We have a shot at supplying axis motors to a big packaging-machine builder, about 20,000 a year. They want a 750 W AC servo motor with a built-in absolute encoder, for the 400 V drives they already use. They reopen prices every year, so I need a factory cost of about €150, and one I can defend. Tooling money is fine if it pays back.

The drive gives 3 A continuous and 9.6 A peak. From that they want 2.39 N m at 3000 rpm, 7.16 N m peak, and 5000 rpm top speed. The encoder must give 23 bits a turn over RS-485 on 5 V, and must know its turns after a power cut without a battery. No brake. Belts and pinions put 490 N sideways on the middle of the shaft and 196 N along it, either way. I want 15,000 hours of bearing life at 3000 rpm with both. The air is at 40 °C, the motor sits on an aluminium plate about 300 mm square, and the windings must stay in class F. They hose the machines down, so IP67 everywhere except where the shaft comes out. Some orders will want an oil seal there, fitted without changing other parts.

It has to drop into their existing mounts: 100 mm square flange, 95 h7 pilot 3 mm high, four M8 on a 115 mm circle. The shaft is 19 h6 and ends 55 mm from the flange face, with a 6 x 6 x 42 key and an M5 hole in the end. Power goes through a four-pin MIL-DTL-5015 size 20 socket, the encoder through a small round ten-pin one. Motors sit side by side, so nothing may be wider than the flange. Keep it within 155 mm behind the flange face, 110 mm from the axis to the top of the sockets, and 5 kg.

## Design

**What the brief sets**

- Torque: 750 W / 314 rad/s = 2.39 N m, with three times that at peak.
- Side load: 490 N acts 27.5 mm ahead of the flange face. With bearing centres 15.5 and 97.5 mm behind it, the front one carries 490 × 125 / 82 = 747 N and the rear one 257 N.
- The hard limits are 155 mm of length, the drive's 3 A and 9.6 A, and the price.

**1. A short motor: one coil on each tooth**

Coils that span several teeth overhang the core by some 20 mm at each end. That would bring this motor to about 166 mm. I use twelve teeth with one coil each and ten poles, where the bobbins' flanges overhang by only 6.5 mm. The motor ends 139 mm behind the flange face.

The stator bore is 45.4 mm and the core 42 mm long. The pull on the rotor's surface is 2.39 / (π/2 × 0.0454² × 0.042) = 18 kPa at the rating and 53 kPa at peak, reasonable for a motor cooled through its frame.

**2. Getting enough copper into the slots**

A one-piece stator sheet has to be wound by a needle through narrow slot mouths, which is slow and wastes room. I split the sheet. A star of twelve teeth, joined at the bore by 0.5 mm bridges, takes finished bobbins from outside, and a separate yoke closes it. The dovetails between them have 0.04 mm of play and only locate. The yoke bears on the teeth's shoulders with 0.01 mm of press.

Each coil has 66 turns of 0.63 mm wire, with four coils in series to a phase. Resistance is 4 × 7.8 m × 0.0172 / 0.312 mm² = 1.7 Ω, so the copper loses 3 × 3² × 1.7 = 46 W cold and some 60 W hot. I estimate 0.9 N m per ampere. Back-EMF at 5000 rpm is then 0.9 / √3 × 524 = 272 V between lines, which leaves some of the 400 V for the winding's own drop.

Stator sheets are 0.35 mm because the flux turns at 250 Hz at 3000 rpm. Rotor flux is nearly steady, so cheaper 0.5 mm sheet does there.

**3. Smooth running**

Twelve teeth and ten poles cog every 6°. The magnets stand in two rows offset by 3°, half that period. One rotor sheet serves both rows: its tab lies 1.5° from a pole, and the second stack is turned over. At 5000 rpm each 4.4 g magnet pulls outward with about 25 N. Glue and a glass-fibre band hold it, with a 0.5 mm running gap outside the band.

**4. Heat out, torque held**

The frame is an aluminium extrusion, 99 mm across and 85 mm long. A casting would need draft: 2° over 85 mm adds 3 mm to a wall that is 4.5 mm on the flats and 3.3 mm in the relieved corners. In steel the 0.5 kg frame would weigh almost 1.5 kg, which would use up the whole 5 kg.

The stator is shrunk in with 0.1 mm. Aluminium outgrows steel, so the grip ends 0.1 / (90 × 11.5e-6) = 97 K above room temperature, at about 117 °C. I expect the frame near 88 °C. A 6 mm dowel through the frame's wall engages a notch in the yoke and takes the torque if the grip goes. Epoxy potting carries heat from the coil ends to the frame.

**5. Shaft and bearings**

An oil seal's lip must pass the keyway unhurt, so it gets a ground land larger than the 19 mm shaft. I make it 24 mm, for a 24 x 40 x 7 seal, and leave a 40 mm seat 7.9 mm deep in the front bracket. The next bearing bore is 25 mm: a 6205, with a 6202 behind.

- The front bearing is fixed by a lip and a screwed retainer. The rear one slides, because hot frame and shaft differ by about 0.06 mm between the bearings. A wave washer preloads it with 90 N.
- Life is worst with an outward pull: 0.56 × 747 + 1.8 × (196 + 90) = 933 N. (14,000 / 933)³ is about 3,400 million turns, or 18,800 h at 3000 rpm.
- The C45 shaft sees under 20 MPa in bending at the keyway (490 N × 19.5 mm / 540 mm³). A notch factor of 2.2 makes that 39 MPa, against a fatigue limit of some 250 MPa.
- Steel liners carry both bearings. A bare aluminium seat of 52 mm would open by about 0.035 mm when hot.

**6. Position without a battery**

A disc centred to 0.003 mm on a 13.5 mm track radius still gives 0.22 mrad of error to a single read head, about 300 steps of a 23-bit turn. Two heads face each other across the axis, and their mean cancels it. A Wiegand wire over a small magnet makes its own pulse to count turns with the power off, so there is no battery to change and no gear train to pay for.

The hub sits on a 1:10 cone without play. A blow can move the shaft 0.4 mm before the washer lies flat. The chips sit 1.5 mm from the disc and need a gap of 1 to 2 mm. The cone's tolerances can shift the hub by another 0.12 mm, which leaves 1.5 − 0.4 − 0.12 = 0.98 mm: a narrow miss. The housing's posts must grow by about 0.2 mm.

**7. Sockets and water**

The power socket's tail and solder cups reach 14 mm below its flange, too deep for the frame's wall. A 24.5 mm connector box gives the leads room to bend, and the socket's rim ends 98.6 mm above the axis. Phase leads end in a keyed plug with a spare loop, so the box comes off without unsoldering. The encoder's four wires are also long enough to lay its cover aside.

Three O-rings, squeezed by 20 %, seal the round joints. Flat gaskets 2 mm thick close to 1.5 mm on metal spacers under box and power socket. The eight screws that join the brackets to the frame lie outside the O-rings.

**Making, at 20,000 a year**

- Brackets, encoder cover and connector box: die-cast A380 with 0.6 mm of stock on machined faces. Milling them from solid would turn most of the metal into chips, which the price can't carry.
- Frame: 6063-T6, extruded, sawn, bored and tapped.
- Laminations, balance rings, retainer and gasket spacers: stamped.
- Bobbins: moulded PBT. Encoder housing: moulded PPS.
- Shaft: turned, milled and ground. Liners and encoder hub: turned.
- Connection and encoder boards: etched FR4. Gaskets: die cut.
- Bought: bearings, magnets, sockets, code disc, sensors, plugs, O-rings, screws.

**Assembly and service**

1. Stack the teeth, slide on the wound bobbins, then the warm yoke, and solder on the connection board.
2. Press the dowel into the frame, shrink in the stator, solder the phase header and pot.
3. Build, band, magnetise and balance the rotor, and press on its bearings.
4. Press the liners into the brackets and bore them to size there. Fit the rotor to the front bracket and screw down its retainer.
5. Join the front bracket to the frame, then the rear bracket with its washer.
6. Fit earth lug, phase plug and connector box.
7. Fit encoder housing, hub and board. Store the error table, close the cover and fit the key.

For service, opposed notches at both joints of the rear bracket take a screwdriver.

**Check against the brief**

| Target | Verdict |
|---|---|
| Mount, shaft, key, sockets | met but for the shaft's first 5.5 mm, which the 24 mm land takes; couplings stop there, and the buyer must be asked whether theirs fit |
| No wider than flange | met, 100 mm |
| 155 mm behind flange face | met, 139 mm |
| 110 mm above axis | met, 98.6 mm |
| 5 kg | met, 4.1 kg |
| No brake | met |
| 2.39 and 7.16 N m at 3 and 9.6 A | to be tested; with hot magnets, drag and saturation I estimate 2.5 and 7.3, so both are tight |
| 5000 rpm on 400 V | to be tested |
| 490 N sideways | shaft and bearings hold by calculation; bracket to be tested |
| 196 N along the shaft | to be tested |
| 15,000 h | met for fatigue, 18,800 h; grease life to be tested |
| Class F at 40 °C | to be tested; estimate 110 °C |
| 23 bits, RS-485, 5 V | met in resolution and wiring; the board's controller and line driver are still to be chosen, and accuracy is to be tested |
| Turns without a battery | to be tested; the turn counter and its non-volatile memory aren't in the model yet |
| IP67 except at shaft | to be tested |
| Oil seal option | met for room; its friction heat is to be tested |
| €150 | not costed; castings, extrusion, stampings and pre-wound bobbins serve it, but parts, labour and tooling payback must be worked out from quotes |

Other weak spots:

- An inward push is held mainly by the front inner ring's press fit, estimated at 340 N at its loosest. Couplings must be drawn on by the M5 hole, not hammered. The buyer must agree to that: bonding the ring to the shaft would stop it slipping, but blows would still dent the bearings.
- A yoke at the small end of its ±0.05 mm band loses its grip below the frame's running temperature. Dowel and resin then hold the torque, and cooling suffers. At 88 °C the least shrink must be over 0.07 mm, not 0.05 mm, so the band must narrow or the shrink grow.
- The encoder board runs hot, at an estimated 95 °C, and needs 125 °C controller and line-driver parts. The sensors' rating must be checked too.
- Teeth and yoke come from separate strips, so the steel inside the yoke is scrap.

design.py (build123d, millimetres) builds the pieces and their assembly, and ends with product, the parts list, where each made piece names the folder of its shop programs. Its other words: bodies: what moves as one, the first standing still; joins: how the copies of a body hold; joints: a tree, each at 0 in the pose drawn; flexible: thin and springy; cables: drawn only; order: each copy with the way it comes from, and how far; show: about six seconds of the product at work; stands: false if it is held, hung or bolted down; mounted: what a wall, door or bench holds; in_place: wound, tied or threaded where it sits; carries: the load of its use; yearly: how many are made in a year; spec: the ratings, loads, sizes and flows of such a product; drives: what moves each axis; tools: tool points with their payload; tolerances: datums, sizes and fits that matter, by piece. Part 1 of 3:

FILE: design.py
"""AC servo motor, 750 W, 400 V, 3000 rpm, 100 mm flange, with a 23-bit absolute encoder.

Pieces on the motor's axis are built along Z, which points rearward, with Y up.
A "station" is a distance behind the flange face.
"""
from math import cos, hypot, radians, sin, tan

from build123d import *


# Castings and fits
STOCK = 0.6  # on cast faces that are machined
DRAFT = 2
CORE_DRAFT = 3
LEAD_IN = 0.5
SPIGOT_PLAY = 0.07  # on the diameter, H7/f7
SPIGOT_L = 7
CORD, GROOVE_W, GROOVE_DEPTH, GROOVE_LAND = 2, 2.6, 1.6, 2.3  # O-rings, stretched by 2 to 3 % and squeezed by a fifth
RAMP, RAMP_L = 0.7, 2  # lead-in of 19 degrees at the mouth of a bore, 0.3 wider all round than its O-ring
PRY_W, PRY_H, PRY_X, PRY_REACH, PRY_ANGLES = 6, 1.5, 20, 46, (45, 225)  # two opposed notches at each joint of the rear bracket
GASKET_T, GASKET_GAP, GASKET_HOLE_D = 2, 1.5, 6  # free and fitted; sheet that is 0.2 thin is still squeezed by a sixth
SPACER_D, SPACER_BORE = 6.2, 3.2  # metal rings in the gaskets set the squeeze and carry the screws' force
M3_CLEAR, M4_CLEAR = 3.4, 4.5

# Flange: IM B5 with a 95 h7 pilot and four holes for M8 on a 115 circle
FLANGE, FLANGE_T, FLANGE_CORNER_D, FLANGE_CORNER_R = 100, 8, 130, 3
AXIS_HEIGHT = FLANGE / 2
PILOT_D, PILOT_H = 95, 3
MOUNT_D, MOUNT_CIRCLE, MOUNT_CHAMFER = 9, 115, 0.7
RECESS_D, NOSE_D, NOSE_H = 85.5, 47, 2.4
RIBS, FACE_RIB_W, FACE_RIB_H, FACE_RIB_R = 6, 9.5, 1.2, 0.8
SEAL_SEAT_D, SEAL_SEAT_END, LIP_D = 40, 5.5, 35.5  # seat of the optional oil seal, DIN 3760 24 x 40 x 7
WEB_T, RIB_W, FRONT_RIB_TOP = 3, 3, 13
FRONT_HUB_D, FRONT_RIM_BORE, PAD_RELIEF_R = 65, 83, 5
PAD_POCKET_R, PAD_POCKET_W, PAD_POCKET_FLOOR, PAD_POCKET_FROM, PAD_POCKET_SWEEP = 47, 2.4, 5, 9, 25
HUB_POCKET_R, HUB_POCKET_D, LAND_POCKET_D, POCKET_DEPTH = 24.5, 4.5, 2.9, 4
LIP_RELIEF_D, LIP_RELIEF = 46, 0.5  # the shoulder bears on the outer ring alone

# Bearings: bore, outside, width
FRONT_BORE, FRONT_OD, FRONT_W, FRONT_RING_D, FRONT_BEARING_AT = 25, 52, 15, 33.6, 8  # 6205
REAR_BORE, REAR_OD, REAR_W, REAR_RING_D, REAR_BEARING_AT = 15, 35, 11, 21.4, 92  # 6202
JOURNAL_OVER, JOURNAL_BAND, REAR_SEAT_PLAY = 0.01, 0.008, 0.02  # journals within k5 in front and k6 behind; the rear ring slides
FRONT_LINER_D, REAR_LINER_D, LINER_PRESS = 58, 41, 0.08  # steel liners keep the seats tight when the brackets are hot
LINER_STOCK = 0.15  # a liner closes to a cone as it is pressed in, so its bore is sized last, in the bracket
RETAINER_AT, RING_PROUD = FRONT_BEARING_AT + FRONT_W, 0.15  # the outer ring stands proud of the hub, so the retainer clamps it
FRONT_HUB_END, FRONT_LINER_L = RETAINER_AT - RING_PROUD, FRONT_W - 2 * RING_PROUD
RETAINER_OD, RETAINER_ID, RETAINER_T, RETAINER_CIRCLE, RETAINER_BOSS_D = 75, 47, 1.5, 66, 7
RETAINER_ANGLES = (0, 120, 240)
# A blow on the shaft can move it 0.4 at most, which the encoder's gap allows: the washer then lies flat between rear bearing and bracket
WAVE_OD, WAVE_ID, WAVE_T, WAVE_GAP, WAVE_PRESS, WAVES = 34.3, 26.7, 0.4, 0.8, 0.2, 3
M3_THREAD, M3_DRILL = 7.5, 9  # blind holes in the brackets

# Frame
FRAME_AT, FRAME_L, FRAME_W, LAND_W, LAND_R, RELIEF_R = 10, 85, 99, 63, 4, 9
FRAME_FRONT_BORE, FRAME_BORE = 89, 90  # the step between them stops the stator
TIE_X, TIE_Y, TIE_HEAD_D, TIE_HEAD_DEPTH, TIE_L = 27, 44.5, 7.5, 3.5, 16
TIE_THREAD, TIE_DRILL = 13, 15
DOWEL_D, DOWEL_L, DOWEL_IN, DOWEL_DRILL, DOWEL_HOLE_D, DOWEL_HOLE_DEPTH = 3, 8, 5, 6.5, 3.1, 4
DOWEL_AT = (TIE_X, TIE_Y)
SLOT_L, SLOT_W = 21, 4.5  # seat of the phase header
STATOR_KEY_L, STATOR_KEY_IN, STATOR_KEY_AT = 8, 6, 70  # a round key through the top wall guides the stator in and takes its torque
EARTH_X, EARTH_AT = 17, 72  # over the yoke, which shuts the hole against the resin; the screw's tip stays clear of it
BOX_THREAD, BOX_DRILL = 6.5, 7.5

# Rear bracket
REAR_AT = FRAME_AT + FRAME_L
REAR_T, REAR_LAND_W, REAR_LAND_R, DRUM_D, DRUM_END, REAR_EDGE_R = 8, 64.5, 4.5, 97, 13, 1
REAR_HUB_D, REAR_RIM_BORE, REAR_WEB_T, REAR_RIB_TOP, SHAFT_HOLE_D = 48, 83, 5, 1, 13
REAR_HUB_END = REAR_BEARING_AT - REAR_AT
REAR_SEAT_FLOOR = REAR_HUB_END + REAR_W + WAVE_GAP
ENCODER_SEAT_D, ENCODER_SCREW_X, ENCODER_BOSS_D = 57, 25, 7

# Encoder cover
COVER_AT = REAR_AT + DRUM_END
COVER_D, COVER_RIM_H, COVER_FLAT, COVER_EDGE_R = 98, 10, 38, 1.5
COVER_L, CUP_D, CUP_EDGE_R, COVER_BORE, COVER_WALL = 31, 71, 5, 65, 3
COVER_BORE_L = SPIGOT_L + 1
COVER_PAD_W = 29
COVER_SCREW_R, COVER_NOTCH_W, COVER_SEAT_H = 44, 8, 4
COVER_SCREW_ANGLES = (0, 180, 270)  # the socket takes the fourth place
SHIELD_R, SHIELD_ANGLE, SHIELD_BOSS_D, SHIELD_BOSS_H, SHIELD_THREAD, SHIELD_DRILL = 26, 135, 6.5, 5, 5.5, 6.3  # the shield's screw
SHIELD_SEAT = COVER_L - COVER_WALL - SHIELD_BOSS_H

# Encoder socket, ten pins
SIGNAL_AT, SIGNAL_FLANGE, SIGNAL_FLANGE_T, SIGNAL_HOLES = 124, 26, 2, 20
SIGNAL_D, SIGNAL_H, SIGNAL_TAIL_D, SIGNAL_TAIL_L, SIGNAL_CUP_L = 14, 8, 12.5, 5, 2
SIGNAL_HOLE_D, SIGNAL_WASHER_D, SIGNAL_RECESS_D, SIGNAL_THREAD, SIGNAL_DRILL = 13, 19, 22, 4.8, 5.6
SIGNAL_PITCH = 2.2
SIGNAL_PINS = [((k - (n - 1) / 2) * SIGNAL_PITCH, row * SIGNAL_PITCH) for row, n in ((-1, 3), (0, 4), (1, 3)) for k in range(n)]

# Connector box
BOX_AT, BOX_W, BOX_L, BOX_H, BOX_CORNER_R = 63, 51, 63, 24.5, 2.5
BOX_SKIRT_H, BOX_SHOULDER_H, BOX_BLEND_R, SCALLOP_EDGE_R = 8, 16, 2, 0.8
NECK, NECK_CHAMFER = 41, 1
BOX_SCREW_X, BOX_SCREW_Y, BOX_LUG_H, SCALLOP_R = 21, 27, 2.7, 4.2
BOX_WALL, BOX_TOP_T, BOX_HOLE_D, BOX_BOSS_R = 3, 3, 29.5, 3.2
SOCKET_THREAD, SOCKET_DRILL = 6.2, 7

# Power socket: MIL-DTL-5015, shell 20, insert 20-4, thread 1 1/4-18 UNEF
SOCKET_FLANGE, SOCKET_FLANGE_T, SOCKET_FLANGE_R, SOCKET_HOLES = 38.1, 2.6, 4, 29.4
SOCKET_D, SOCKET_BORE, SOCKET_H, SOCKET_PITCH, SOCKET_TURNS = 31.75, 28, 19, 25.4 / 18, 11
SOCKET_TAIL_D, SOCKET_TAIL_L, INSERT_D, INSERT_TOP, INSERT_PRESS, PIN_CUP_L = 28.6, 8, 25, 6, 0.06, 6
PIN_D, PIN_SQUARE, PIN_SUNK = 2.4, 8, 2
SOCKET_GASKET = 38.5
CUP_OD, SLEEVE_WALL, SLEEVE_L = 3.2, 0.4, 7  # solder cups and their heat-shrink sleeves
SOCKET_CONTACTS = {"A": (-1, -1), "B": (-1, 1), "C": (1, 1), "D": (1, -1)}  # clockwise from the key, which lies toward the flange

# Shaft: 19 h6 x 55 with an M5 end hole and a DIN 6885 key
SHAFT_D, SHAFT_OUT, SHAFT_FILLET, SHOULDER_D, SHOULDER_AT = 19, 55, 1.5, 24, -5.5  # the shoulder is the ground land of the oil seal
SEAL_LAND_END = FRONT_BEARING_AT - 1.5  # a ramp leads from there up to the journal
END_THREAD, END_DRILL, END_SINK_D = 12, 16, 6.5
KEY_W, KEY_L, KEY_FROM_END, KEYWAY_DEPTH, KEY_PRESS, KEY_ANGLE = 6, 42, 5, 3.5, 0.02, -40
COLLAR_D, CORE_SEAT_D, NECK_D, TAIL_D = 31, 24, 20, 12
CORE_KEYWAY_W, CORE_KEYWAY_DEPTH = 4, 1.5  # clocks the rotor's sheets
CONE_D, CONE_TAPER, CONE_AT, SHAFT_END = 9, 1 / 10, 108.5, 115.5  # the encoder's hub sits without play on a ground cone
CONE_PRESS = 0.015  # on the diameter: the hub reaches its place when its screw has drawn it tight
CONE_KEYWAY_W, CONE_KEYWAY_FLOOR, CONE_KEYWAY_FROM = 2.05, 3.3, 112  # clocks the hub, in line with the other keyways
TAIL_THREAD, TAIL_DRILL, TAIL_SINK_D = 7, 9, 4
UNDERCUT_W, UNDERCUT_DEPTH = 2, 0.25  # run-outs for the grinding wheel

# Stator: 12 teeth, 66 turns of 0.63 wire on each, four coils in series to a phase, in star; 0.9 N m for each ampere, 1.7 ohm a phase
CORE_AT, STATOR_SHEET, STATOR_SHEETS = 34, 0.35, 120
CORE_L = STATOR_SHEET * STATOR_SHEETS
CORE_MID, CORE_END = CORE_AT + CORE_L / 2, CORE_AT + CORE_L
TEETH, STATOR_BORE, TOOTH_W, SHOE_R, YOKE_R, BRIDGE_T = 12, 45.4, 7.5, 24, 39.5, 0.5
DOVETAIL_NECK, DOVETAIL_W, DOVETAIL_H, DOVETAIL_PLAY = 3.6, 4.8, 1.8, 0.04  # the dovetails slide, and only clock the teeth
TOOTH_PRESS = 0.01  # on the teeth's shoulders; the yoke is put on at 130 C, when it clears them by 0.04
SHRINK = 0.1  # the frame grips the yoke up to 117 C, and runs near 88 C at the rating
NOTCH_PLAY, NOTCH_FLOOR, RING_NOTCH_FLOOR = 0.06, 43.3, 42.5  # the stator key's way, behind the top tooth
TOOTH_ANGLES = [k * 360 / TEETH for k in range(TEETH)]
BOBBIN_PLAY, BOBBIN_END_PLAY, BOBBIN_WALL, BOBBIN_FLANGE_T, BOBBIN_END_WALL = 0.1, 0.25, 1.05, 1, 1.45
BOBBIN_H = YOKE_R - SHOE_R - 2 * BOBBIN_PLAY
BOBBIN_TUBE_W, BOBBIN_TUBE_L, BOBBIN_TUBE_R = TOOTH_W + 2 * BOBBIN_WALL, CORE_L + 2 * BOBBIN_END_WALL, 1.2
BOBBIN_L, BOBBIN_INNER_W, BOBBIN_OUTER_W, BOBBIN_CORNER_R = 55, 12.6, 19.7, 2.5  # the flanges
BOBBIN_PEG_W, BOBBIN_PEG_L, BOBBIN_NOSE_W, BOBBIN_NOSE_H, BOBBIN_TIP = 3, 3.5, 3.5, 1, 0.6  # pilots for board and yoke
COIL_PIN_W, COIL_PIN_EDGE_R, COIL_PIN_HOLE_D = 0.64, 0.06, 0.8  # square pins in round holes bite only with their corners
COIL_PIN_L, COIL_PIN_IN, COIL_PIN_X = 7.5, 3, 4
COIL_POST, COIL_POST_FROM, COIL_POST_END = 3, 21.3, 25.5
COIL_PIN_Z = BOBBIN_H + COIL_POST / 2
WIRE_SLOT_W, FINISH_X, WRAP_D, WRAP_L = 1.2, 6.3, 0.9, 1.5  # ways of the wire through the outer flange, and its wraps on the pins
PAPER_T, PAPER_L, PAPER_LAP = 0.18, 48, 6  # slot liners
# Grade 2 wire is 0.704 over the enamel. The room takes layers of 18, 17, 14, 10, 7, 4 and 1: 71 turns
WIRE_D, COIL_THIN = 0.7, 1.1  # build at the bore, from where it grows with the slot
COIL_FROM, COIL_TO = BOBBIN_FLANGE_T + PAPER_T, BOBBIN_H - BOBBIN_FLANGE_T - PAPER_T
BOARD_T = 1.6
RING_AT, RING_OD, RING_ID, RING_HOLE_D, RING_PEG_PLAY = CORE_MID + BOBBIN_L / 2, 87, 47.4, 1.2, 0.2  # connection board
RESIN_AT, RESIN_END = 26.5, 87.7  # the resin buries the board and every joint on it
TERMINAL_Y, TERMINAL_PIN_D, TERMINAL_HOLE_D, TERMINAL_D, TERMINAL_L, TERMINAL_BARREL_L = 28, 1.1, 1.3, 2.2, 6.5, 4
SLOT_AT = RING_AT + BOARD_T + TERMINAL_D / 2 + 0.2  # the header's pins go straight down into the terminals

# Phase header and plug, under the connector box
PHASE_PITCH, PHASE_PIN_D, PHASE_PIN_UP, PHASE_PIN_DOWN, LEAD_D = 7.92, 1.2, 4.5, 18.5, 1.8
PHASE_WALL, PHASE_SHROUD_H, PHASE_SPIGOT_L, PHASE_GRIP, PHASE_PIN_PRESS = 1.2, 4, 5.8, 0.06, 0.01
PHASE_PLUG, PHASE_PLUG_BACK, PHASE_KEY_W, PHASE_CONTACT_D, PHASE_CRIMP_D, PHASE_EXIT_Z = (20.5, 7, 7.5), 2, 2, 1.8, 2.4, 5.5
PHASES = {"U": (-PHASE_PITCH, "A"), "V": (0, "B"), "W": (PHASE_PITCH, "C")}  # place across the header, and contact of the power socket

# Rotor: 10 poles in two rows, offset by half a cogging period
POLES, ROTOR_SHEET, ROTOR_SHEETS, ROTOR_CORE_D, KNURL_PRESS = 10, 0.5, 84, 38, 0.06
NIB_W, NIB_H, ROW_OFFSET = 0.8, 1.1, 3
TAB_H, TAB_R, TAB_PLAY = 1.2, 0.3, 0.06  # the tab in the bore lies half the offset from a pole, and the second stack is turned over
MAGNET_T, MAGNET_EDGE, MAGNET_ARC, MAGNET_L, BAND_T = 3, 1.2, 33, CORE_L / 2, 0.2
BALANCE_D, BALANCE_T = 38, 3

# Encoder
HOUSING_FLOOR, HOUSING_HOLE_D, HOUSING_D, HOUSING_WALL, HOUSING_H, HOUSING_PLAY = 2.5, 20, 42, 2, 16, 0.15
POST_R, POST_D, POST_HOLE_D, POST_HOLE_DEPTH, POST_ANGLES = 20.5, 5, 1.8, 7, (30, 150, 270)
POST_CORE_D, POST_CORE_DEPTH = 2.6, 7.5
GATE_FLAT_Y = 27.5  # a flat on the housing's pilot keeps the stub of its gate clear of the seat
PEG_R, PEG_D, PEG_H, PEG_HOLE_D, PEG_ANGLES = 20, 1.6, 2, 1.7, (90, 225)
HUB_D, HUB_L, HUB_BORE_L, HUB_FLANGE_D, HUB_FLANGE_AT, HUB_FLANGE_T, HUB_EDGE = 16, 13, 7.5, 24, 9.5, 2, 0.3
HUB_NOSE = 2  # a chamfer that keeps the hub clear of the rear bracket
HUB_PIN_D, HUB_PIN_L, HUB_PIN_AT, HUB_PIN_TIP = 2, 5, 5, 3.5
DISC_D, DISC_T, GLUE_PLAY = 34, 1, 0.1  # the play leaves room to centre the track before the glue sets
TURN_MAGNET_OD, TURN_MAGNET_ID, TURN_MAGNET_T = 12, 6.5, 3
ENCODER_BOARD_AT, ENCODER_BOARD_D, BOARD_HOLE_D = COVER_AT + HOUSING_H, 48, 2.5
# Two read heads face each other across the axis, and their mean is free of the disc's run-out. Pilot and pegs place them within 0.13
OPTO_Y, OPTO_ANGLES, OPTO_SIZE, WIEGAND_SIZE = 13.5, (0, 180), (6, 6, 1.5), (15, 6, 5)
HEADER_X, HEADER_SIZE, HEADER_WALL, HEADER_PITCH, HEADER_WAYS = -18.5, (4.2, 8.25, 4.2), 0.6, 1.25, 4
HEADER_PIN, HEADER_PIN_L, HEADER_PIN_Z, CONTACT_D, CONTACT_SLIT, CONTACT_PRESS = 0.4, 2.4, 1.8, 0.9, 0.15, 0.02
HEADER_PINS = [(k - (HEADER_WAYS - 1) / 2) * HEADER_PITCH for k in range(HEADER_WAYS)]
PLUG_OUT, PLUG_GRIP, SIGNAL_WIRE_D = 2, 0.04, 0.8
PLUG_L = HEADER_SIZE[0] - 1 + PLUG_OUT
LUG_T, EARTH_LUG, SHIELD_LUG = 0.8, (4, 8, 11, 3.2), (3, 5.5, 8, 2)  # screw, ring, reach and barrel


def polar(radius, angle):
    return radius * cos(radians(angle)), radius * sin(radians(angle))


def turned(x, y, angle):
    """The point (x, y), turned about the origin."""
    c, s = polar(1, angle)
    return x * c - y * s, x * s + y * c


def lean(depth, angle=DRAFT):
    return depth * tan(radians(angle))


def outline(corners, plane=Plane.XY):
    """A face through corners (u, v), or (u, v, radius) where they are rounded."""
    with BuildSketch(plane) as face:
        Polygon(*[corner[:2] for corner in corners], align=None)
        for radius in sorted({corner[2] for corner in corners if len(corner) > 2}):
            fillet([face.vertices().sort_by_distance((*c[:2], 0))[0] for c in corners if c[2:] == (radius,)], radius)
    return face.sketch


def section(*corners):
    """A half section (r, z), to be revolved about Z."""
    return outline(corners, Plane.XZ)


def relieved_square(width, land, land_r, relief_r=RELIEF_R):
    """Corners of the frame's outline, relieved for the mounting bolts."""
    quarter = [(width / 2, land / 2, land_r), (land / 2, land / 2, relief_r), (land / 2, width / 2, land_r)]
    return [(*turned(x, y, 90 * k), r) for k in range(4) for x, y, r in quarter]


def spigot(bore, face, way):
    """Outline (r, z) of a spigot for that bore, from its root on `face` to its tip, with the O-ring's groove."""
    r, floor = (bore - SPIGOT_PLAY) / 2, bore / 2 - GROOVE_DEPTH
    steps = [(r, 0), (r, GROOVE_LAND), (floor, GROOVE_LAND), (floor, GROOVE_LAND + GROOVE_W), (r, GROOVE_LAND + GROOVE_W),
             (r, SPIGOT_L - LEAD_IN), (r - LEAD_IN, SPIGOT_L)]
    return [(radius, face + way * z) for radius, z in steps]


def mouth(bore, face, way):
    """Outline (r, z) of the lead-in that squeezes an O-ring into that bore, from `face` inward."""
    return [(bore / 2 + RAMP, face), (bore / 2, face + way * RAMP_L)]


def blind_hole(d, thread, drilled, tap_drill):
    """Half section of a tapped hole that runs down from z = 0 and ends in the point of a 140 degree drill."""
    return section((0, 0), (d / 2, 0), (d / 2, -thread), (tap_drill / 2, -thread), (tap_drill / 2, -drilled), (0, -drilled - lean(tap_drill / 2, 20)))


def tapped(d, thread, drilled):
    with BuildPart() as hole:
        revolve(blind_hole(d, thread, drilled, {2.5: 2.05, 3: 2.5, 4: 3.3, 5: 4.2}[d]), Axis.Z)
    return hole.part


def dowel_seat():
    with BuildPart() as hole:
        revolve(blind_hole(DOWEL_D, DOWEL_IN, DOWEL_DRILL, DOWEL_D - 0.2), Axis.Z)
    return hole.part


ON_FACE = (Align.CENTER, Align.CENTER, Align.MIN)
UNDER_FACE = (Align.CENTER, Align.CENTER, Align.MAX)
FLIP = Rotation(180, 0, 0)
TIE_POINTS = [turned(-TIE_X, TIE_Y, 90 * k) for k in range(4)]
MOUNT_POINTS = [polar(MOUNT_CIRCLE / 2, 45 + 90 * k) for k in range(4)]
RETAINER_POINTS = [polar(RETAINER_CIRCLE / 2, angle) for angle in RETAINER_ANGLES]
COVER_POINTS = [polar(COVER_SCREW_R, angle) for angle in COVER_SCREW_ANGLES]
ENCODER_POINTS = [(side * ENCODER_SCREW_X, 0) for side in (1, -1)]
POST_POINTS = [polar(POST_R, angle) for angle in POST_ANGLES]
PEG_POINTS = [polar(PEG_R, angle) for angle in PEG_ANGLES]
CORNERS = ((1, 1), (-1, 1), (-1, -1), (1, -1))
BOX_POINTS = [(i * BOX_SCREW_X, j * BOX_SCREW_Y) for i, j in CORNERS]
SOCKET_POINTS = [(i * SOCKET_HOLES / 2, j * SOCKET_HOLES / 2) for i, j in CORNERS]
SIGNAL_POINTS = [(i * SIGNAL_HOLES / 2, j * SIGNAL_HOLES / 2) for i, j in CORNERS]
SHIELD_POINT = polar(SHIELD_R, SHIELD_ANGLE)
PIN_POINTS = {contact: (i * PIN_SQUARE / 2, j * PIN_SQUARE / 2) for contact, (i, j) in SOCKET_CONTACTS.items()}
COIL_PIN_R = SHOE_R + BOBBIN_PLAY + COIL_PIN_Z
COIL_PIN_POINTS = [turned(COIL_PIN_R, side * COIL_PIN_X, angle) for angle in TOOTH_ANGLES for side in (-1, 1)]
PHASE_WAYS = [(x, 0) for x, _ in PHASES.values()]
TERMINAL_POINTS = {phase: (-x, TERMINAL_Y) for phase, (x, _) in PHASES.items()}  # the board is seen from behind


def on_top(height, z):
    """A plane that looks up (+Y), at that height over the axis and that place along it."""
    return Plane(origin=(0, height, z), x_dir=(-1, 0, 0), z_dir=(0, 1, 0))


# ---------------------------------------------------------------- housing

def face_rib(length):
    """A low rib along +X, with rounded edges, blended into the floor at z = 0."""
    foot = FACE_RIB_W / 2
    flank = [(foot + 1, 1), (foot + 1, 0), (foot, 0, FACE_RIB_R), (foot - lean(FACE_RIB_H, 20), -FACE_RIB_H, FACE_RIB_R)]
    with BuildPart() as rib:
        extrude(outline(flank + [(-y, *rest) for y, *rest in flank[::-1]], Plane.YZ), length, dir=(1, 0, 0))
    return rib.part


def front_casting():
    """The front bracket as it leaves the die, which parts on the flange face."""
    front, pad, rim, hub = -PILOT_H - STOCK, FRAME_AT + STOCK, FRAME_AT + SPIGOT_L + STOCK, FRONT_HUB_END + STOCK
    pilot, collar, seat, seal = PILOT_D / 2 + STOCK, FRAME_FRONT_BORE / 2 + STOCK, FRONT_LINER_D / 2 - STOCK, SEAL_SEAT_D / 2 - STOCK
    lip, floor = LIP_D / 2 - STOCK, FRONT_BEARING_AT + STOCK
    with BuildPart() as casting:
        with BuildSketch(Plane.XY.offset(-STOCK)) as flange:
            Rectangle(FLANGE, FLANGE)
            Circle(FLANGE_CORNER_D / 2, mode=Mode.INTERSECT)
            fillet(flange.vertices(), FLANGE_CORNER_R)
        extrude(amount=FLANGE_T + STOCK, taper=DRAFT)
        # Pad with the frame's outline
        extrude(outline(relieved_square(FLANGE - 2 * lean(FLANGE_T + STOCK), LAND_W + 0.5, LAND_R, PAD_RELIEF_R), Plane.XY.offset(FLANGE_T)),
                pad - FLANGE_T, dir=(0, 0, 1), taper=2 * DRAFT)
        with Locations((0, 0, -PILOT_H)):
            Cylinder(FRAME_FRONT_BORE / 2 - 1, 2 * FRAME_AT, align=ON_FACE, mode=Mode.SUBTRACT)
        # Pilot ring, recessed web, nose, bearing hub and spigot
        revolve(section(
            (pilot + lean(PILOT_H), -STOCK), (pilot, front), (RECESS_D / 2, front), (RECESS_D / 2 - lean(PILOT_H, 8), 0, 0.8),
            (NOSE_D / 2 + lean(NOSE_H, 10), 0, 0.8), (NOSE_D / 2, -NOSE_H, 0.8), (seal, -NOSE_H),
            (seal - lean(NOSE_H + SEAL_SEAT_END, CORE_DRAFT), SEAL_SEAT_END - STOCK, 0.8), (lip, SEAL_SEAT_END - STOCK),
            (lip - lean(floor - SEAL_SEAT_END, 2 * CORE_DRAFT), floor), (seat - lean(FRONT_W, CORE_DRAFT), floor, 0.8), (seat, hub),
            (FRONT_HUB_D / 2, hub), (FRONT_HUB_D / 2 + lean(hub - WEB_T), WEB_T, 1),
            (FRONT_RIM_BORE / 2 - lean(rim - WEB_T, CORE_DRAFT), WEB_T, 1), (FRONT_RIM_BORE / 2, rim),
            (collar, rim), (collar + lean(SPIGOT_L), pad), (collar + lean(SPIGOT_L), -STOCK)), Axis.Z)
        # Pockets that keep the walls of pad and hub even
        with BuildSketch(Plane.XY.offset(pad)):
            for start in [90 * k + angle for k in range(4) for angle in (PAD_POCKET_FROM, 90 - PAD_POCKET_FROM - PAD_POCKET_SWEEP)]:
                SlotArc(Edge.make_circle(PAD_POCKET_R, start_angle=start, end_angle=start + PAD_POCKET_SWEEP), PAD_POCKET_W)
        extrude(amount=pad - PAD_POCKET_FLOOR, dir=(0, 0, -1), taper=CORE_DRAFT, mode=Mode.SUBTRACT)
        with BuildSketch(Plane.XY.offset(pad)):
            with Locations(TIE_POINTS + [(-x, y) for x, y in TIE_POINTS]):
                Circle(LAND_POCKET_D / 2)
        with BuildSketch(Plane.XY.offset(floor)):
            with PolarLocations(HUB_POCKET_R, 2 * RIBS):
                Circle(HUB_POCKET_D / 2)
        extrude(amount=-POCKET_DEPTH, taper=CORE_DRAFT, mode=Mode.SUBTRACT)
        # Low ribs across the recess
        with PolarLocations(NOSE_D / 2 - 2, RIBS, start_angle=90):
            add(face_rib((RECESS_D - NOSE_D) / 2 + 4))
        # Ribs from hub to spigot, and bosses for the retainer
        with BuildSketch(Plane.XY.offset(WEB_T)):
            with PolarLocations((FRONT_HUB_D + FRONT_RIM_BORE) / 4, RIBS):
                Rectangle((FRONT_RIM_BORE - FRONT_HUB_D) / 2 + 2, RIB_W)
        extrude(amount=FRONT_RIB_TOP - WEB_T, taper=CORE_DRAFT)
        with Locations([(x, y, WEB_T) for x, y in RETAINER_POINTS]):
            Cone(RETAINER_BOSS_D / 2 + lean(hub - WEB_T), RETAINER_BOSS_D / 2, hub - WEB_T, align=ON_FACE)
    return casting.part


def make_front_bracket():
    far, seat, rim, between = FLANGE_CORNER_D, FRONT_LINER_D / 2, FRAME_AT + SPIGOT_L, RETAINER_OD / 2 + 1
    with BuildPart() as bracket:
        add(front_casting())
        # Flange face and pilot
        revolve(section((far, 0), (PILOT_D / 2, 0), (PILOT_D / 2, -PILOT_H + LEAD_IN), (PILOT_D / 2 - LEAD_IN, -PILOT_H), (0, -PILOT_H),
                        (0, -2 * PILOT_H), (far, -2 * PILOT_H)), Axis.Z, mode=Mode.SUBTRACT)
        # Joint face and spigot
        revolve(section((far, FRAME_AT), *spigot(FRAME_FRONT_BORE, FRAME_AT, 1), (between, rim), (between, FRONT_HUB_END),
                        (0, FRONT_HUB_END), (0, far), (far, far)), Axis.Z, mode=Mode.SUBTRACT)
        # Seal seat, lip and the seat of the liner
        revolve(section((0, -NOSE_H), (SEAL_SEAT_D / 2 + LEAD_IN, -NOSE_H), (SEAL_SEAT_D / 2, -NOSE_H + LEAD_IN), (SEAL_SEAT_D / 2, SEAL_SEAT_END),
                        (LIP_D / 2, SEAL_SEAT_END), (LIP_D / 2, FRONT_BEARING_AT - LIP_RELIEF),
                        (LIP_RELIEF_D / 2 - LIP_RELIEF, FRONT_BEARING_AT - LIP_RELIEF),
                        (LIP_RELIEF_D / 2, FRONT_BEARING_AT), (seat, FRONT_BEARING_AT), (seat, FRONT_HUB_END - LEAD_IN),
                        (seat + LEAD_IN, FRONT_HUB_END), (0, FRONT_HUB_END)), Axis.Z, mode=Mode.SUBTRACT)
        with Locations([Pos(x, y) * FLIP for x, y in MOUNT_POINTS]):
            CounterSinkHole(MOUNT_D / 2, MOUNT_D / 2 + MOUNT_CHAMFER, FRAME_AT, 90)
        with Locations([Pos(x, y) * FLIP for x, y in TIE_POINTS]):
            CounterBoreHole(M4_CLEAR / 2, TIE_HEAD_D / 2, TIE_HEAD_DEPTH, FRAME_AT)
        with Locations([(x, y, FRONT_HUB_END) for x, y in RETAINER_POINTS]):
            add(tapped(3, M3_THREAD, M3_DRILL), mode=Mode.SUBTRACT)
        with Locations((*DOWEL_AT, FRAME_AT)):
            Cylinder(DOWEL_HOLE_D / 2, DOWEL_HOLE_DEPTH, align=UNDER_FACE, mode=Mode.SUBTRACT)
    return bracket.part


def make_frame():
    front, bore, step = FRAME_FRONT_BORE / 2, FRAME_BORE / 2, CORE_AT - FRAME_AT
    with BuildPart() as frame:
        extrude(outline(relieved_square(FRAME_W, LAND_W, LAND_R)), FRAME_L, dir=(0, 0, 1))
        revolve(section((0, 0), *mouth(FRAME_FRONT_BORE, 0, 1), (front, step), (bore, step), *mouth(FRAME_BORE, FRAME_L, -1)[::-1], (0, FRAME_L)),
                Axis.Z, mode=Mode.SUBTRACT)
        # Screws and a dowel for each bracket
        with Locations([Pos(x, y) * FLIP for x, y in TIE_POINTS] + [Pos(x, y, FRAME_L) for x, y in TIE_POINTS]):
            add(tapped(4, TIE_THREAD, TIE_DRILL), mode=Mode.SUBTRACT)
        with Locations(Pos(*DOWEL_AT) * FLIP, Pos(*DOWEL_AT, FRAME_L)):
            add(dowel_seat(), mode=Mode.SUBTRACT)
        # Under the connector box: its screws, the phase header, the earth screw and the stator key
        with Locations(on_top(FRAME_W / 2, BOX_AT - FRAME_AT)):
            with Locations(BOX_POINTS):
                add(tapped(3, BOX_THREAD, BOX_DRILL), mode=Mode.SUBTRACT)
        with BuildSketch(on_top(FRAME_W / 2, SLOT_AT - FRAME_AT)):
            SlotOverall(SLOT_L, SLOT_W)
            with Locations((EARTH_X, EARTH_AT - SLOT_AT)):
                Circle(4 / 2)
            with Locations((0, STATOR_KEY_AT - SLOT_AT)):
                Circle((KEY_W - KEY_PRESS) / 2)
        extrude(amount=-FRAME_W / 4, mode=Mode.SUBTRACT)
    return frame.part


def pry_notches(z, angles, across=0):
    """Notches for a screwdriver's blade in a face at z, which open outward at those angles"""
    with BuildPart() as notches:
        with Locations([Rotation(0, 0, angle) * Pos(PRY_REACH, across, z) for angle in angles]):
            Box(PRY_W, PRY_W, 2 * PRY_H, align=(Align.MIN, Align.CENTER, Align.CENTER))
    return notches.part


def frame_notches():
    return pry_notches(0, (90, 270), -PRY_X)


def rear_casting():
    """The rear bracket as it leaves the die, which parts on the face toward the frame."""
    rim, hub, back, ring = -SPIGOT_L - STOCK, REAR_HUB_END - STOCK, DRUM_END + STOCK, DRUM_END + SPIGOT_L + STOCK
    web, floor = DRUM_END - REAR_WEB_T, REAR_SEAT_FLOOR - STOCK
    collar, seat, hole = FRAME_BORE / 2 + STOCK, REAR_LINER_D / 2 - STOCK, SHAFT_HOLE_D / 2 - STOCK
    with BuildPart() as casting:
        extrude(outline(relieved_square(FLANGE, REAR_LAND_W, REAR_LAND_R), Plane.XY.offset(-STOCK)), REAR_T + STOCK, dir=(0, 0, 1), taper=DRAFT)
        fillet(casting.edges().group_by(Axis.Z)[-1], REAR_EDGE_R)
        Cylinder(FRAME_BORE / 2 - 1, 4 * REAR_T, mode=Mode.SUBTRACT)
        # Spigot, web, bearing hub, drum and the ring that carries the cover
        revolve(section(
            (collar + lean(SPIGOT_L), -STOCK), (collar, rim), (REAR_RIM_BORE / 2, rim), (REAR_RIM_BORE / 2 - lean(web - rim, CORE_DRAFT), web, 1.5),
            (REAR_HUB_D / 2 + lean(web - hub, CORE_DRAFT), web, 1.5), (REAR_HUB_D / 2, hub), (seat, hub),
            (seat - lean(floor - hub, CORE_DRAFT), floor, 0.8),
            (hole, floor), (hole - lean(back - floor, 2 * CORE_DRAFT), back), (ENCODER_SEAT_D / 2 - STOCK - lean(SPIGOT_L, CORE_DRAFT), back, 0.8),
            (ENCODER_SEAT_D / 2 - STOCK, ring), (COVER_BORE / 2 + STOCK, ring), (COVER_BORE / 2 + STOCK + lean(SPIGOT_L, CORE_DRAFT), back, 0.8),
            (DRUM_D / 2 - lean(back - REAR_T), back), (DRUM_D / 2, REAR_T), (DRUM_D / 2 + lean(REAR_T / 2), REAR_T / 2),
            (collar + lean(SPIGOT_L), REAR_T / 2)), Axis.Z)
        add([frame_notches(), pry_notches(DRUM_END, PRY_ANGLES)], mode=Mode.SUBTRACT)
        # Ribs, and bosses for the encoder's screws
        with BuildSketch(Plane.XY.offset(web)):
            with PolarLocations((REAR_HUB_D + REAR_RIM_BORE) / 4, RIBS, start_angle=90):
                Rectangle((REAR_RIM_BORE - REAR_HUB_D) / 2 + 2, RIB_W)
        extrude(amount=REAR_RIB_TOP - web, taper=CORE_DRAFT)
        with Locations([(x, y, REAR_RIB_TOP) for x, y in ENCODER_POINTS]):
            Cone(ENCODER_BOSS_D / 2, ENCODER_BOSS_D / 2 + lean(web - REAR_RIB_TOP, CORE_DRAFT), web - REAR_RIB_TOP, align=ON_FACE)
    return casting.part


def make_rear_bracket():
    far, seat, ring, between = FLANGE, REAR_LINER_D / 2, DRUM_END + SPIGOT_L, (REAR_HUB_D + REAR_RIM_BORE) / 4
    with BuildPart() as bracket:
        add(rear_casting())
        # Joint face, spigot and the seat of the liner
        revolve(section((far, 0), *spigot(FRAME_BORE, 0, -1), (between, -SPIGOT_L), (between, REAR_HUB_END), (seat + LEAD_IN, REAR_HUB_END),
                        (seat, REAR_HUB_END + LEAD_IN), (seat, REAR_SEAT_FLOOR), (SHAFT_HOLE_D / 2, REAR_SEAT_FLOOR), (SHAFT_HOLE_D / 2, far),
                        (0, far), (0, -far), (far, -far)), Axis.Z, mode=Mode.SUBTRACT)
        # Seats of cover and encoder
        revolve(section((far, DRUM_END), *spigot(COVER_BORE, DRUM_END, 1), (ENCODER_SEAT_D / 2 + LEAD_IN, ring), (ENCODER_SEAT_D / 2, ring - LEAD_IN),
                        (ENCODER_SEAT_D / 2, DRUM_END), (0, DRUM_END), (0, far), (far, far)), Axis.Z, mode=Mode.SUBTRACT)
        with Locations([(x, y, DRUM_END) for x, y in TIE_POINTS]):
            CounterBoreHole(M4_CLEAR / 2, TIE_HEAD_D / 2, DRUM_END - REAR_T + TIE_HEAD_DEPTH, DRUM_END)
        with Locations([(x, y, DRUM_END) for x, y in COVER_POINTS + ENCODER_POINTS]):
            add(tapped(3, M3_THREAD, M3_DRILL), mode=Mode.SUBTRACT)
        with Locations(DOWEL_AT):
            Cylinder(DOWEL_HOLE_D / 2, DOWEL_HOLE_DEPTH, align=ON_FACE, mode=Mode.SUBTRACT)
    return bracket.part


def pocket_outlines(z, wall):
    """The four hollows of the cover's rim, between its screws and its pad."""
    with BuildSketch(Plane.XY.offset(z)) as hollows:
        Circle(COVER_D / 2 - wall)
        Circle(COVER_BORE / 2 + wall - 0.5, mode=Mode.SUBTRACT)
        with Locations((0, COVER_FLAT + 0.5 - wall)):
            Rectangle(COVER_D, COVER_D, align=(Align.CENTER, Align.MIN), mode=Mode.SUBTRACT)
        Rectangle(COVER_D, COVER_NOTCH_W + 2 * wall - 1, mode=Mode.SUBTRACT)
        Rectangle(COVER_NOTCH_W + 2 * wall - 1, COVER_D, mode=Mode.SUBTRACT)
        Rectangle(COVER_PAD_W + 2 * wall - 5, COVER_D, align=(Align.CENTER, Align.MIN), mode=Mode.SUBTRACT)
        fillet(hollows.vertices(), 1)
    return hollows.sketch.faces()


def cover_pockets(wall=COVER_WALL):
    floors = pocket_outlines(COVER_RIM_H - wall, wall + lean(COVER_RIM_H - COVER_WALL, CORE_DRAFT))
    with BuildPart() as pockets:
        for opening in pocket_outlines(-STOCK, wall):
            loft([opening, floors.sort_by_distance(opening.center())[0]], ruled=True)
    return pockets.part


def cover_casting():
    """The encoder cover as it leaves the die, which parts on its open face."""
    bore, rim, top = COVER_BORE / 2 - STOCK, COVER_D / 2 - lean(COVER_RIM_H), COVER_FLAT + STOCK
    with BuildPart() as casting:
        revolve(section((0, -STOCK), (COVER_D / 2, -STOCK), (rim, COVER_RIM_H, COVER_EDGE_R), (CUP_D / 2, COVER_RIM_H, 1.5),
                        (CUP_D / 2 - lean(COVER_L - COVER_RIM_H), COVER_L, CUP_EDGE_R), (0, COVER_L)), Axis.Z)
        # Pad of the socket, level with the flat on the rim
        with BuildSketch(Plane.XY.offset(COVER_RIM_H - 1)):
            with Locations((0, COVER_FLAT - 4)):
                RectangleRounded(COVER_PAD_W + 2, 16, 2)
        extrude(amount=SIGNAL_AT - COVER_AT + SIGNAL_FLANGE / 2 - COVER_RIM_H + 1.5, taper=DRAFT)
        split(bisect_by=Plane(origin=(0, top, COVER_L), z_dir=(0, cos(radians(1)), sin(radians(1)))), keep=Keep.BOTTOM)
        # Room of the encoder, and pockets that keep the rim's walls even
        revolve(section((0, -STOCK), (bore, -STOCK), (bore - lean(COVER_L), COVER_L - COVER_WALL, CUP_EDGE_R - COVER_WALL),
                        (0, COVER_L - COVER_WALL)),
                Axis.Z, mode=Mode.SUBTRACT)
        add(cover_pockets(), mode=Mode.SUBTRACT)
        # Boss for the shield's lug
        with Locations((*SHIELD_POINT, SHIELD_SEAT)):
            Cone(SHIELD_BOSS_D / 2, SHIELD_BOSS_D / 2 + lean(SHIELD_BOSS_H + 1, 2 * CORE_DRAFT), SHIELD_BOSS_H + 1, align=ON_FACE)
        # Notches in the rim for the screw heads
        with BuildSketch(Plane.XY.offset(COVER_SEAT_H)):
            with Locations([Rotation(0, 0, angle) * Pos(COVER_SCREW_R + COVER_NOTCH_W / 2, 0) for angle in COVER_SCREW_ANGLES]):
                SlotCenterToCenter(COVER_NOTCH_W, COVER_NOTCH_W)
        extrude(amount=COVER_RIM_H, taper=-CORE_DRAFT, mode=Mode.SUBTRACT)
    return casting.part


def make_encoder_cover():
    bore, depth, socket = COVER_BORE / 2, COVER_BORE_L, on_top(COVER_FLAT, SIGNAL_AT - COVER_AT)
    with BuildPart() as cover:
        add(cover_casting())
        split(bisect_by=Plane.XY)
        split(bisect_by=socket, keep=Keep.BOTTOM)
        # Bore for the bracket's ring and its O-ring
        revolve(section((0, 0), *mouth(COVER_BORE, 0, 1), (bore, depth), (bore - 2, depth + 2), (0, depth + 2)), Axis.Z, mode=Mode.SUBTRACT)
        with Locations(Pos(*SHIELD_POINT, SHIELD_SEAT) * FLIP):
            add(tapped(3, SHIELD_THREAD, SHIELD_DRILL), mode=Mode.SUBTRACT)
        with Locations([(x, y, COVER_SEAT_H) for x, y in COVER_POINTS]):
            Hole(M3_CLEAR / 2, COVER_SEAT_H)
        with Locations(socket):
            CounterBoreHole(SIGNAL_HOLE_D / 2, SIGNAL_RECESS_D / 2, GASKET_GAP, COVER_FLAT / 3)
            with Locations(SIGNAL_POINTS):
                add(tapped(2.5, SIGNAL_THREAD, SIGNAL_DRILL), mode=Mode.SUBTRACT)
    return cover.part


def box_shape(levels):
    """A solid through rounded rectangles (height, width, length, corner radius)."""
    with BuildPart() as shape:
        for z, width, length, radius in levels:
            with BuildSketch(Plane.XY.offset(z)):
                RectangleRounded(width, length, radius)
        loft(ruled=True)
    return shape.part


def corner_posts(x, y, radius, z):
    """Four outlines that reach from a radius round (x, y) out past each corner."""
    with BuildSketch(Plane.XY.offset(z)) as posts:
        with Locations([(i * (x + radius), j * (y + radius)) for i, j in CORNERS]):
            RectangleRounded(4 * radius, 4 * radius, radius)
    return posts.sketch


def box_room():
    under = BOX_H - BOX_TOP_T
    with BuildPart() as room:
        add(box_shape([(-STOCK, BOX_W - 2 * BOX_WALL, BOX_L - 2 * BOX_WALL, 1.5),
                       (BOX_SKIRT_H - 1.5, BOX_W - 2 * BOX_WALL - 1, BOX_L - 2 * BOX_WALL - 1, 1.5),
                       (BOX_SHOULDER_H - 1.5, NECK - 2 * BOX_WALL + 1, NECK - 2 * BOX_WALL + 2, 1.5),
                       (under, NECK - 2 * BOX_WALL, NECK - 2 * BOX_WALL, 1.5)]))
        extrude(corner_posts(BOX_SCREW_X, BOX_SCREW_Y, SCALLOP_R + BOX_WALL, -STOCK), BOX_H, taper=-CORE_DRAFT, mode=Mode.SUBTRACT)
        extrude(corner_posts(SOCKET_HOLES / 2, SOCKET_HOLES / 2, BOX_BOSS_R, BOX_SHOULDER_H - 1), BOX_H, taper=-CORE_DRAFT, mode=Mode.SUBTRACT)
        with Locations((0, 0, under)):
            Cone(BOX_HOLE_D / 2 + lean(BOX_TOP_T + STOCK, 2 * CORE_DRAFT), BOX_HOLE_D / 2, BOX_TOP_T + STOCK, align=ON_FACE)
    return room.part


def box_casting():
    """The connector box as it leaves the die, which parts at its foot."""
    skirt, neck = 2 * lean(BOX_SKIRT_H), NECK - 2 * lean(BOX_H - BOX_SHOULDER_H)
    with BuildPart() as casting:
        # Skirt, sloping shoulders, and neck with its chamfered top
        add(box_shape([(-STOCK, BOX_W, BOX_L, BOX_CORNER_R), (BOX_SKIRT_H, BOX_W - skirt, BOX_L - skirt, BOX_CORNER_R),
                       (BOX_SHOULDER_H, NECK, NECK, BOX_CORNER_R), (BOX_H - 2 * NECK_CHAMFER, neck, neck, BOX_CORNER_R),
                       (BOX_H + STOCK, neck - 2.5 * NECK_CHAMFER, neck - 2.5 * NECK_CHAMFER, BOX_CORNER_R)]))
        for height in (BOX_SKIRT_H, BOX_SHOULDER_H):
            fillet(casting.edges().filter_by_position(Axis.Z, height - 0.01, height + 0.01), BOX_BLEND_R)
        # Scallops for the screw heads, with rounded rims
        extrude(corner_posts(BOX_SCREW_X, BOX_SCREW_Y, SCALLOP_R, BOX_LUG_H), BOX_H, taper=-DRAFT, mode=Mode.SUBTRACT)
        fillet(casting.edges(Select.NEW).filter_by_position(Axis.Z, BOX_LUG_H + 0.1, BOX_H), SCALLOP_EDGE_R)
        add(box_room(), mode=Mode.SUBTRACT)
    return casting.part


def make_connector_box():
    with BuildPart() as box:
        add(box_casting())
        split(bisect_by=Plane.XY)
        split(bisect_by=Plane.XY.offset(BOX_H), keep=Keep.BOTTOM)
        with Locations([(x, y, BOX_LUG_H) for x, y in BOX_POINTS]):
            Hole(M3_CLEAR / 2, BOX_LUG_H)
        with Locations([(x, y, BOX_H) for x, y in SOCKET_POINTS]):
            add(tapped(3, SOCKET_THREAD, SOCKET_DRILL), mode=Mode.SUBTRACT)
    return box.part

def box_gasket_window():
    """Corners of the opening in the box's gasket, which follows the foot."""
    x, y, notch = BOX_W / 2 - BOX_WALL - 0.5, BOX_L / 2 - BOX_WALL - 0.5, SCALLOP_R + BOX_WALL
    quarter = [(x, BOX_SCREW_Y - notch, 1), (BOX_SCREW_X - notch, BOX_SCREW_Y - notch, notch - 1), (BOX_SCREW_X - notch, y, 1)]
    return [(i * u, j * v, r) for i, j in CORNERS for u, v, r in quarter[::i * j]]


def make_box_gasket():
    with BuildPart() as gasket:
        with BuildSketch():
            RectangleRounded(BOX_W, BOX_L, BOX_CORNER_R)
            add(outline(box_gasket_window()), mode=Mode.SUBTRACT)
            with Locations(BOX_POINTS):
                Circle(GASKET_HOLE_D / 2, mode=Mode.SUBTRACT)
        extrude(amount=GASKET_T)
    return gasket.part


def make_socket_gasket():
    with BuildPart() as gasket:
        with BuildSketch():
            RectangleRounded(SOCKET_GASKET, SOCKET_GASKET, SOCKET_FLANGE_R)
            Circle(BOX_HOLE_D / 2, mode=Mode.SUBTRACT)
            with Locations(SOCKET_POINTS):
                Circle(GASKET_HOLE_D / 2, mode=Mode.SUBTRACT)
        extrude(amount=GASKET_T)
    return gasket.part


def flat_ring(outside, inside, thickness):
    with BuildPart() as ring:
        with BuildSketch():
            Circle(outside / 2)
            Circle(inside / 2, mode=Mode.SUBTRACT)
        extrude(amount=thickness)
    return ring.part


def make_sealing_washer():
    return flat_ring(SIGNAL_WASHER_D, SIGNAL_HOLE_D, GASKET_T)


def make_gasket_spacer():
    return flat_ring(SPACER_D, SPACER_BORE, GASKET_GAP)


def liner(bore, seat, length):
    """A steel sleeve that goes into its seat with the end at z = 0 first. The boring tool runs out in the chamfer there."""
    inside, outside = bore / 2, (seat + LINER_PRESS) / 2
    with BuildPart() as sleeve:
        revolve(section((inside, LEAD_IN), (inside + LEAD_IN, 0), (outside - LEAD_IN, 0), (outside, 2 * LEAD_IN), (outside, length),
                        (inside + LEAD_IN, length), (inside, length - LEAD_IN)), Axis.Z)
    return sleeve.part


def make_front_liner():
    return liner(FRONT_OD, FRONT_LINER_D, FRONT_LINER_L)


def make_rear_liner():
    return liner(REAR_OD + REAR_SEAT_PLAY, REAR_LINER_D, REAR_W + WAVE_GAP)


def make_bearing_retainer():
    with BuildPart() as retainer:
        add(flat_ring(RETAINER_OD, RETAINER_ID, RETAINER_T))
        with Locations(RETAINER_POINTS):
            Hole(M3_CLEAR / 2)
    return retainer.part


# ---------------------------------------------------------------- stator

def mirrored(corners):
    return [(u, -v) for u, v in corners[::-1]]


def dovetail(shoulder, play=0.0):
    """Corners of the dovetail at the end of a tooth that lies along +X, with its shoulders at that radius."""
    half = [(YOKE_R + DOVETAIL_H + play, DOVETAIL_W / 2 + play), (shoulder, DOVETAIL_NECK / 2 + play)]
    return mirrored(half) + half


def round_the_stator(corners):
    return [turned(u, v, angle) for angle in TOOTH_ANGLES for u, v in corners]


def tooth_star():
    """Corners of the twelve teeth, which thin bridges join at the bore."""
    flank = [(YOKE_R + TOOTH_PRESS, TOOTH_W / 2), (SHOE_R, TOOTH_W / 2)]
    return round_the_stator(mirrored(flank) + dovetail(YOKE_R + TOOTH_PRESS) + flank + [polar(STATOR_BORE / 2 + BRIDGE_T, 180 / TEETH)])


def yoke_window():
    """Corners of the yoke's opening: a flat and a dovetail for each tooth."""
    return round_the_stator(dovetail(YOKE_R, DOVETAIL_PLAY) + [(YOKE_R, lean(YOKE_R, 180 / TEETH))])


def make_tooth_lamination():
    with BuildPart() as sheet:
        with BuildSketch():
            Polygon(*tooth_star(), align=None)
            Circle(STATOR_BORE / 2, mode=Mode.SUBTRACT)
        extrude(amount=STATOR_SHEET)
    return sheet.part


def key_notch(floor=NOTCH_FLOOR, radius=0.25):
    """Corners of the notch at the top of the stator, which runs along its key."""
    half, outside = (KEY_W + NOTCH_PLAY) / 2, FRAME_BORE / 2 + 0.5
    return [(-half, floor, radius), (half, floor, radius), (half, outside), (-half, outside)]


def make_yoke_lamination():
    with BuildPart() as sheet:
        with BuildSketch():
            Circle((FRAME_BORE + SHRINK) / 2)
            Polygon(*yoke_window(), align=None, mode=Mode.SUBTRACT)
            add(outline(key_notch()), mode=Mode.SUBTRACT)
        extrude(amount=STATOR_SHEET)
    return sheet.part


def pilot_outline(width, root, tip):
    """Corners of a tongue along Y, whose tip narrows to lead it in."""
    knee = tip - 2 * BOBBIN_TIP * (1 if tip > root else -1)
    half = [(width / 2, root), (width / 2, knee), (width / 2 - BOBBIN_TIP, tip)]
    return half + [(-x, y) for x, y in half[::-1]]


def bobbin_flange(width, z, way):
    """A flange whose outer face lies at z. It thins toward its edges, so that the mould's slides can leave."""
    half, edge = width / 2, BOBBIN_FLANGE_T - lean(width / 2, 1)
    with BuildPart() as flange:
        extrude(section((-half, z), (half, z), (half, z + way * edge), (0, z + way * BOBBIN_FLANGE_T), (-half, z + way * edge)), BOBBIN_L / 2,
                both=True)
        fillet(flange.edges().filter_by(Axis.Z), BOBBIN_CORNER_R)
    return flange.part


def bobbin_fittings():
    """The peg that places the board, the nose that leads the yoke's dovetail on to the tooth, and the posts of the two pins."""
    end = BOBBIN_L / 2
    with BuildPart() as fittings:
        extrude(outline(pilot_outline(BOBBIN_PEG_W, end - 1, end + BOBBIN_PEG_L)), BOBBIN_FLANGE_T - 0.1, dir=(0, 0, 1))
        extrude(outline(pilot_outline(BOBBIN_NOSE_W, -COIL_POST_FROM, -end), Plane.XY.offset(BOBBIN_H)), BOBBIN_NOSE_H, dir=(0, 0, 1))
        with BuildSketch(Plane.XY.offset(BOBBIN_H)):
            with Locations([(side * COIL_PIN_X, (COIL_POST_FROM + COIL_POST_END) / 2) for side in (1, -1)]):
                Rectangle(COIL_POST, COIL_POST_END - COIL_POST_FROM)
        extrude(amount=COIL_POST, taper=1)
    return fittings.part


def pin_seats(d, length=COIL_PIN_IN):
    """Where the two pins stand in a bobbin's posts."""
    with BuildPart() as seats:
        with Locations([(side * COIL_PIN_X, COIL_POST_END - COIL_PIN_IN, COIL_PIN_Z) for side in (1, -1)]):
            Cylinder(d / 2, length, rotation=(-90, 0, 0), align=ON_FACE)
    return seats.part


def make_bobbin():  # Z points away from the motor's axis, Y rearward
    with BuildPart() as bobbin:
        with BuildSketch():
            RectangleRounded(BOBBIN_TUBE_W, BOBBIN_TUBE_L, BOBBIN_TUBE_R)
        extrude(amount=BOBBIN_H)
        add(bobbin_flange(BOBBIN_INNER_W, 0, 1))
        add(bobbin_flange(BOBBIN_OUTER_W, BOBBIN_H, -1))
        with BuildSketch():
            Rectangle(TOOTH_W + 2 * BOBBIN_PLAY + 2 * lean(BOBBIN_H, 0.5), CORE_L + 2 * BOBBIN_END_PLAY + 2 * lean(BOBBIN_H, 0.5))
        extrude(amount=BOBBIN_H, taper=0.5, mode=Mode.SUBTRACT)
        add(bobbin_fittings())
        add(pin_seats(COIL_PIN_HOLE_D), mode=Mode.SUBTRACT)
        # The wire's start comes in through a slot, and lies outside the flange, clear of the later layers; its finish leaves by a notch
        with Locations((0, BOBBIN_TUBE_L / 2, BOBBIN_H), (FINISH_X, COIL_POST_END, BOBBIN_H)):
            Box(WIRE_SLOT_W, BOBBIN_L / 4, 2 * BOBBIN_FLANGE_T, align=(Align.CENTER, Align.MIN, Align.MAX), mode=Mode.SUBTRACT)
    return bobbin.part


def make_coil_pin():  # pointed, to find its hole in the board
    with BuildPart() as pin:
        with BuildSketch():
            RectangleRounded(COIL_PIN_W, COIL_PIN_W, COIL_PIN_EDGE_R)
        extrude(amount=COIL_PIN_L)
        revolve(section((0, 0), (0.2, 0), (COIL_PIN_W, 0.8), (COIL_PIN_W, COIL_PIN_L - 1), (0.15, COIL_PIN_L), (0, COIL_PIN_L)), Axis.Z,
                mode=Mode.INTERSECT)
    return pin.part


def coil_build(z):
    return COIL_THIN + lean(z - COIL_FROM, 180 / TEETH)


def winding(low, high):
    """The winding's outside between two heights on its bobbin."""
    build = coil_build(high)
    with BuildPart() as turns:
        with BuildSketch(Plane.XY.offset(high)):
            RectangleRounded(BOBBIN_TUBE_W + 2 * (PAPER_T + build), BOBBIN_TUBE_L + 2 * build, BOBBIN_TUBE_R + build)
        extrude(amount=low - high, taper=180 / TEETH)
    return turns.part


def coil_ends():
    """Start and finish of the wire. The winder wraps each on its pin, where it is soldered."""
    wrap, start = COIL_POST_END + WRAP_L / 2, BOBBIN_TUBE_L / 2 + WIRE_SLOT_W / 2
    finish = COIL_POST_END + WIRE_D / 2 + 0.05
    ways = ([(0, start, COIL_TO - 1), (0, start, COIL_PIN_Z), (0, wrap, COIL_PIN_Z), (0.6 - COIL_PIN_X, wrap, COIL_PIN_Z)],
            [(FINISH_X, finish, COIL_TO - 1), (FINISH_X, finish, COIL_PIN_Z), (COIL_PIN_X + 0.6, finish, COIL_PIN_Z)])
    with BuildPart() as ends:
        for way in ways:
            with BuildLine() as path:
                FilletPolyline(*way, radius=WIRE_D)
            with BuildSketch(Plane.XY.offset(way[0][2])):
                with Locations(way[0][:2]):
                    Circle(WIRE_D / 2)
            sweep(path=path.line)
        with Locations([(side * COIL_PIN_X, wrap, COIL_PIN_Z) for side in (1, -1)]):
            Cylinder(WRAP_D / 2 + WIRE_D, WRAP_L, rotation=(90, 0, 0))
    return ends.part


def make_coil():  # the turns are drawn as one body
    with BuildPart() as coil:
        add(winding(COIL_FROM, COIL_TO))
        with BuildSketch():
            RectangleRounded(BOBBIN_TUBE_W + 2 * PAPER_T, BOBBIN_TUBE_L, BOBBIN_TUBE_R)
        extrude(amount=BOBBIN_H, mode=Mode.SUBTRACT)
        add(coil_ends())
        add(pin_seats(WRAP_D, COIL_PIN_L), mode=Mode.SUBTRACT)
    return coil.part


def coil_flank(z, layers=0):
    """The point (x, z) on the coil's open side, outside that many layers of paper."""
    return BOBBIN_TUBE_W / 2 + PAPER_T + coil_build(z) + layers * PAPER_T / cos(radians(180 / TEETH)), z


def liner_flank():
    """Outline (x, z) of a slot liner's open side, with the lap where its two edges are folded over each other."""
    low, high = (BOBBIN_H - PAPER_LAP) / 2, (BOBBIN_H + PAPER_LAP) / 2
    return [coil_flank(COIL_FROM - PAPER_T, 1), coil_flank(low, 1), coil_flank(low, 2), coil_flank(high, 2), coil_flank(high, 1),
            coil_flank(COIL_TO + PAPER_T, 1)]


def make_slot_liner():
    """Paper that lines one side of a bobbin and is folded shut over the coil, so that no way is open to the core or the next coil"""
    tube = BOBBIN_TUBE_W / 2
    with BuildPart() as paper:
        extrude(section((tube, COIL_FROM - PAPER_T), *liner_flank(), (tube, COIL_TO + PAPER_T)), PAPER_L / 2, both=True)
        extrude(section((tube + PAPER_T, COIL_FROM), coil_flank(COIL_FROM), coil_flank(COIL_TO), (tube + PAPER_T, COIL_TO)), PAPER_L / 2, both=True,
                mode=Mode.SUBTRACT)
        # Its back is cut short, where the wire turns round the bobbin's ends
        with Locations([(tube, side * PAPER_L / 2, BOBBIN_H / 2) for side in (1, -1)]):
            Box(2 * PAPER_T, PAPER_L - BOBBIN_TUBE_L + 2 * BOBBIN_TUBE_R, BOBBIN_H, mode=Mode.SUBTRACT)
    return paper.part


def on_tooth(angle, z=0.0):
    """The place of a bobbin on the tooth at that angle."""
    return Plane(origin=(*polar(SHOE_R + BOBBIN_PLAY, angle), z), x_dir=(*polar(1, angle + 90), 0), z_dir=(*polar(1, angle), 0)).location
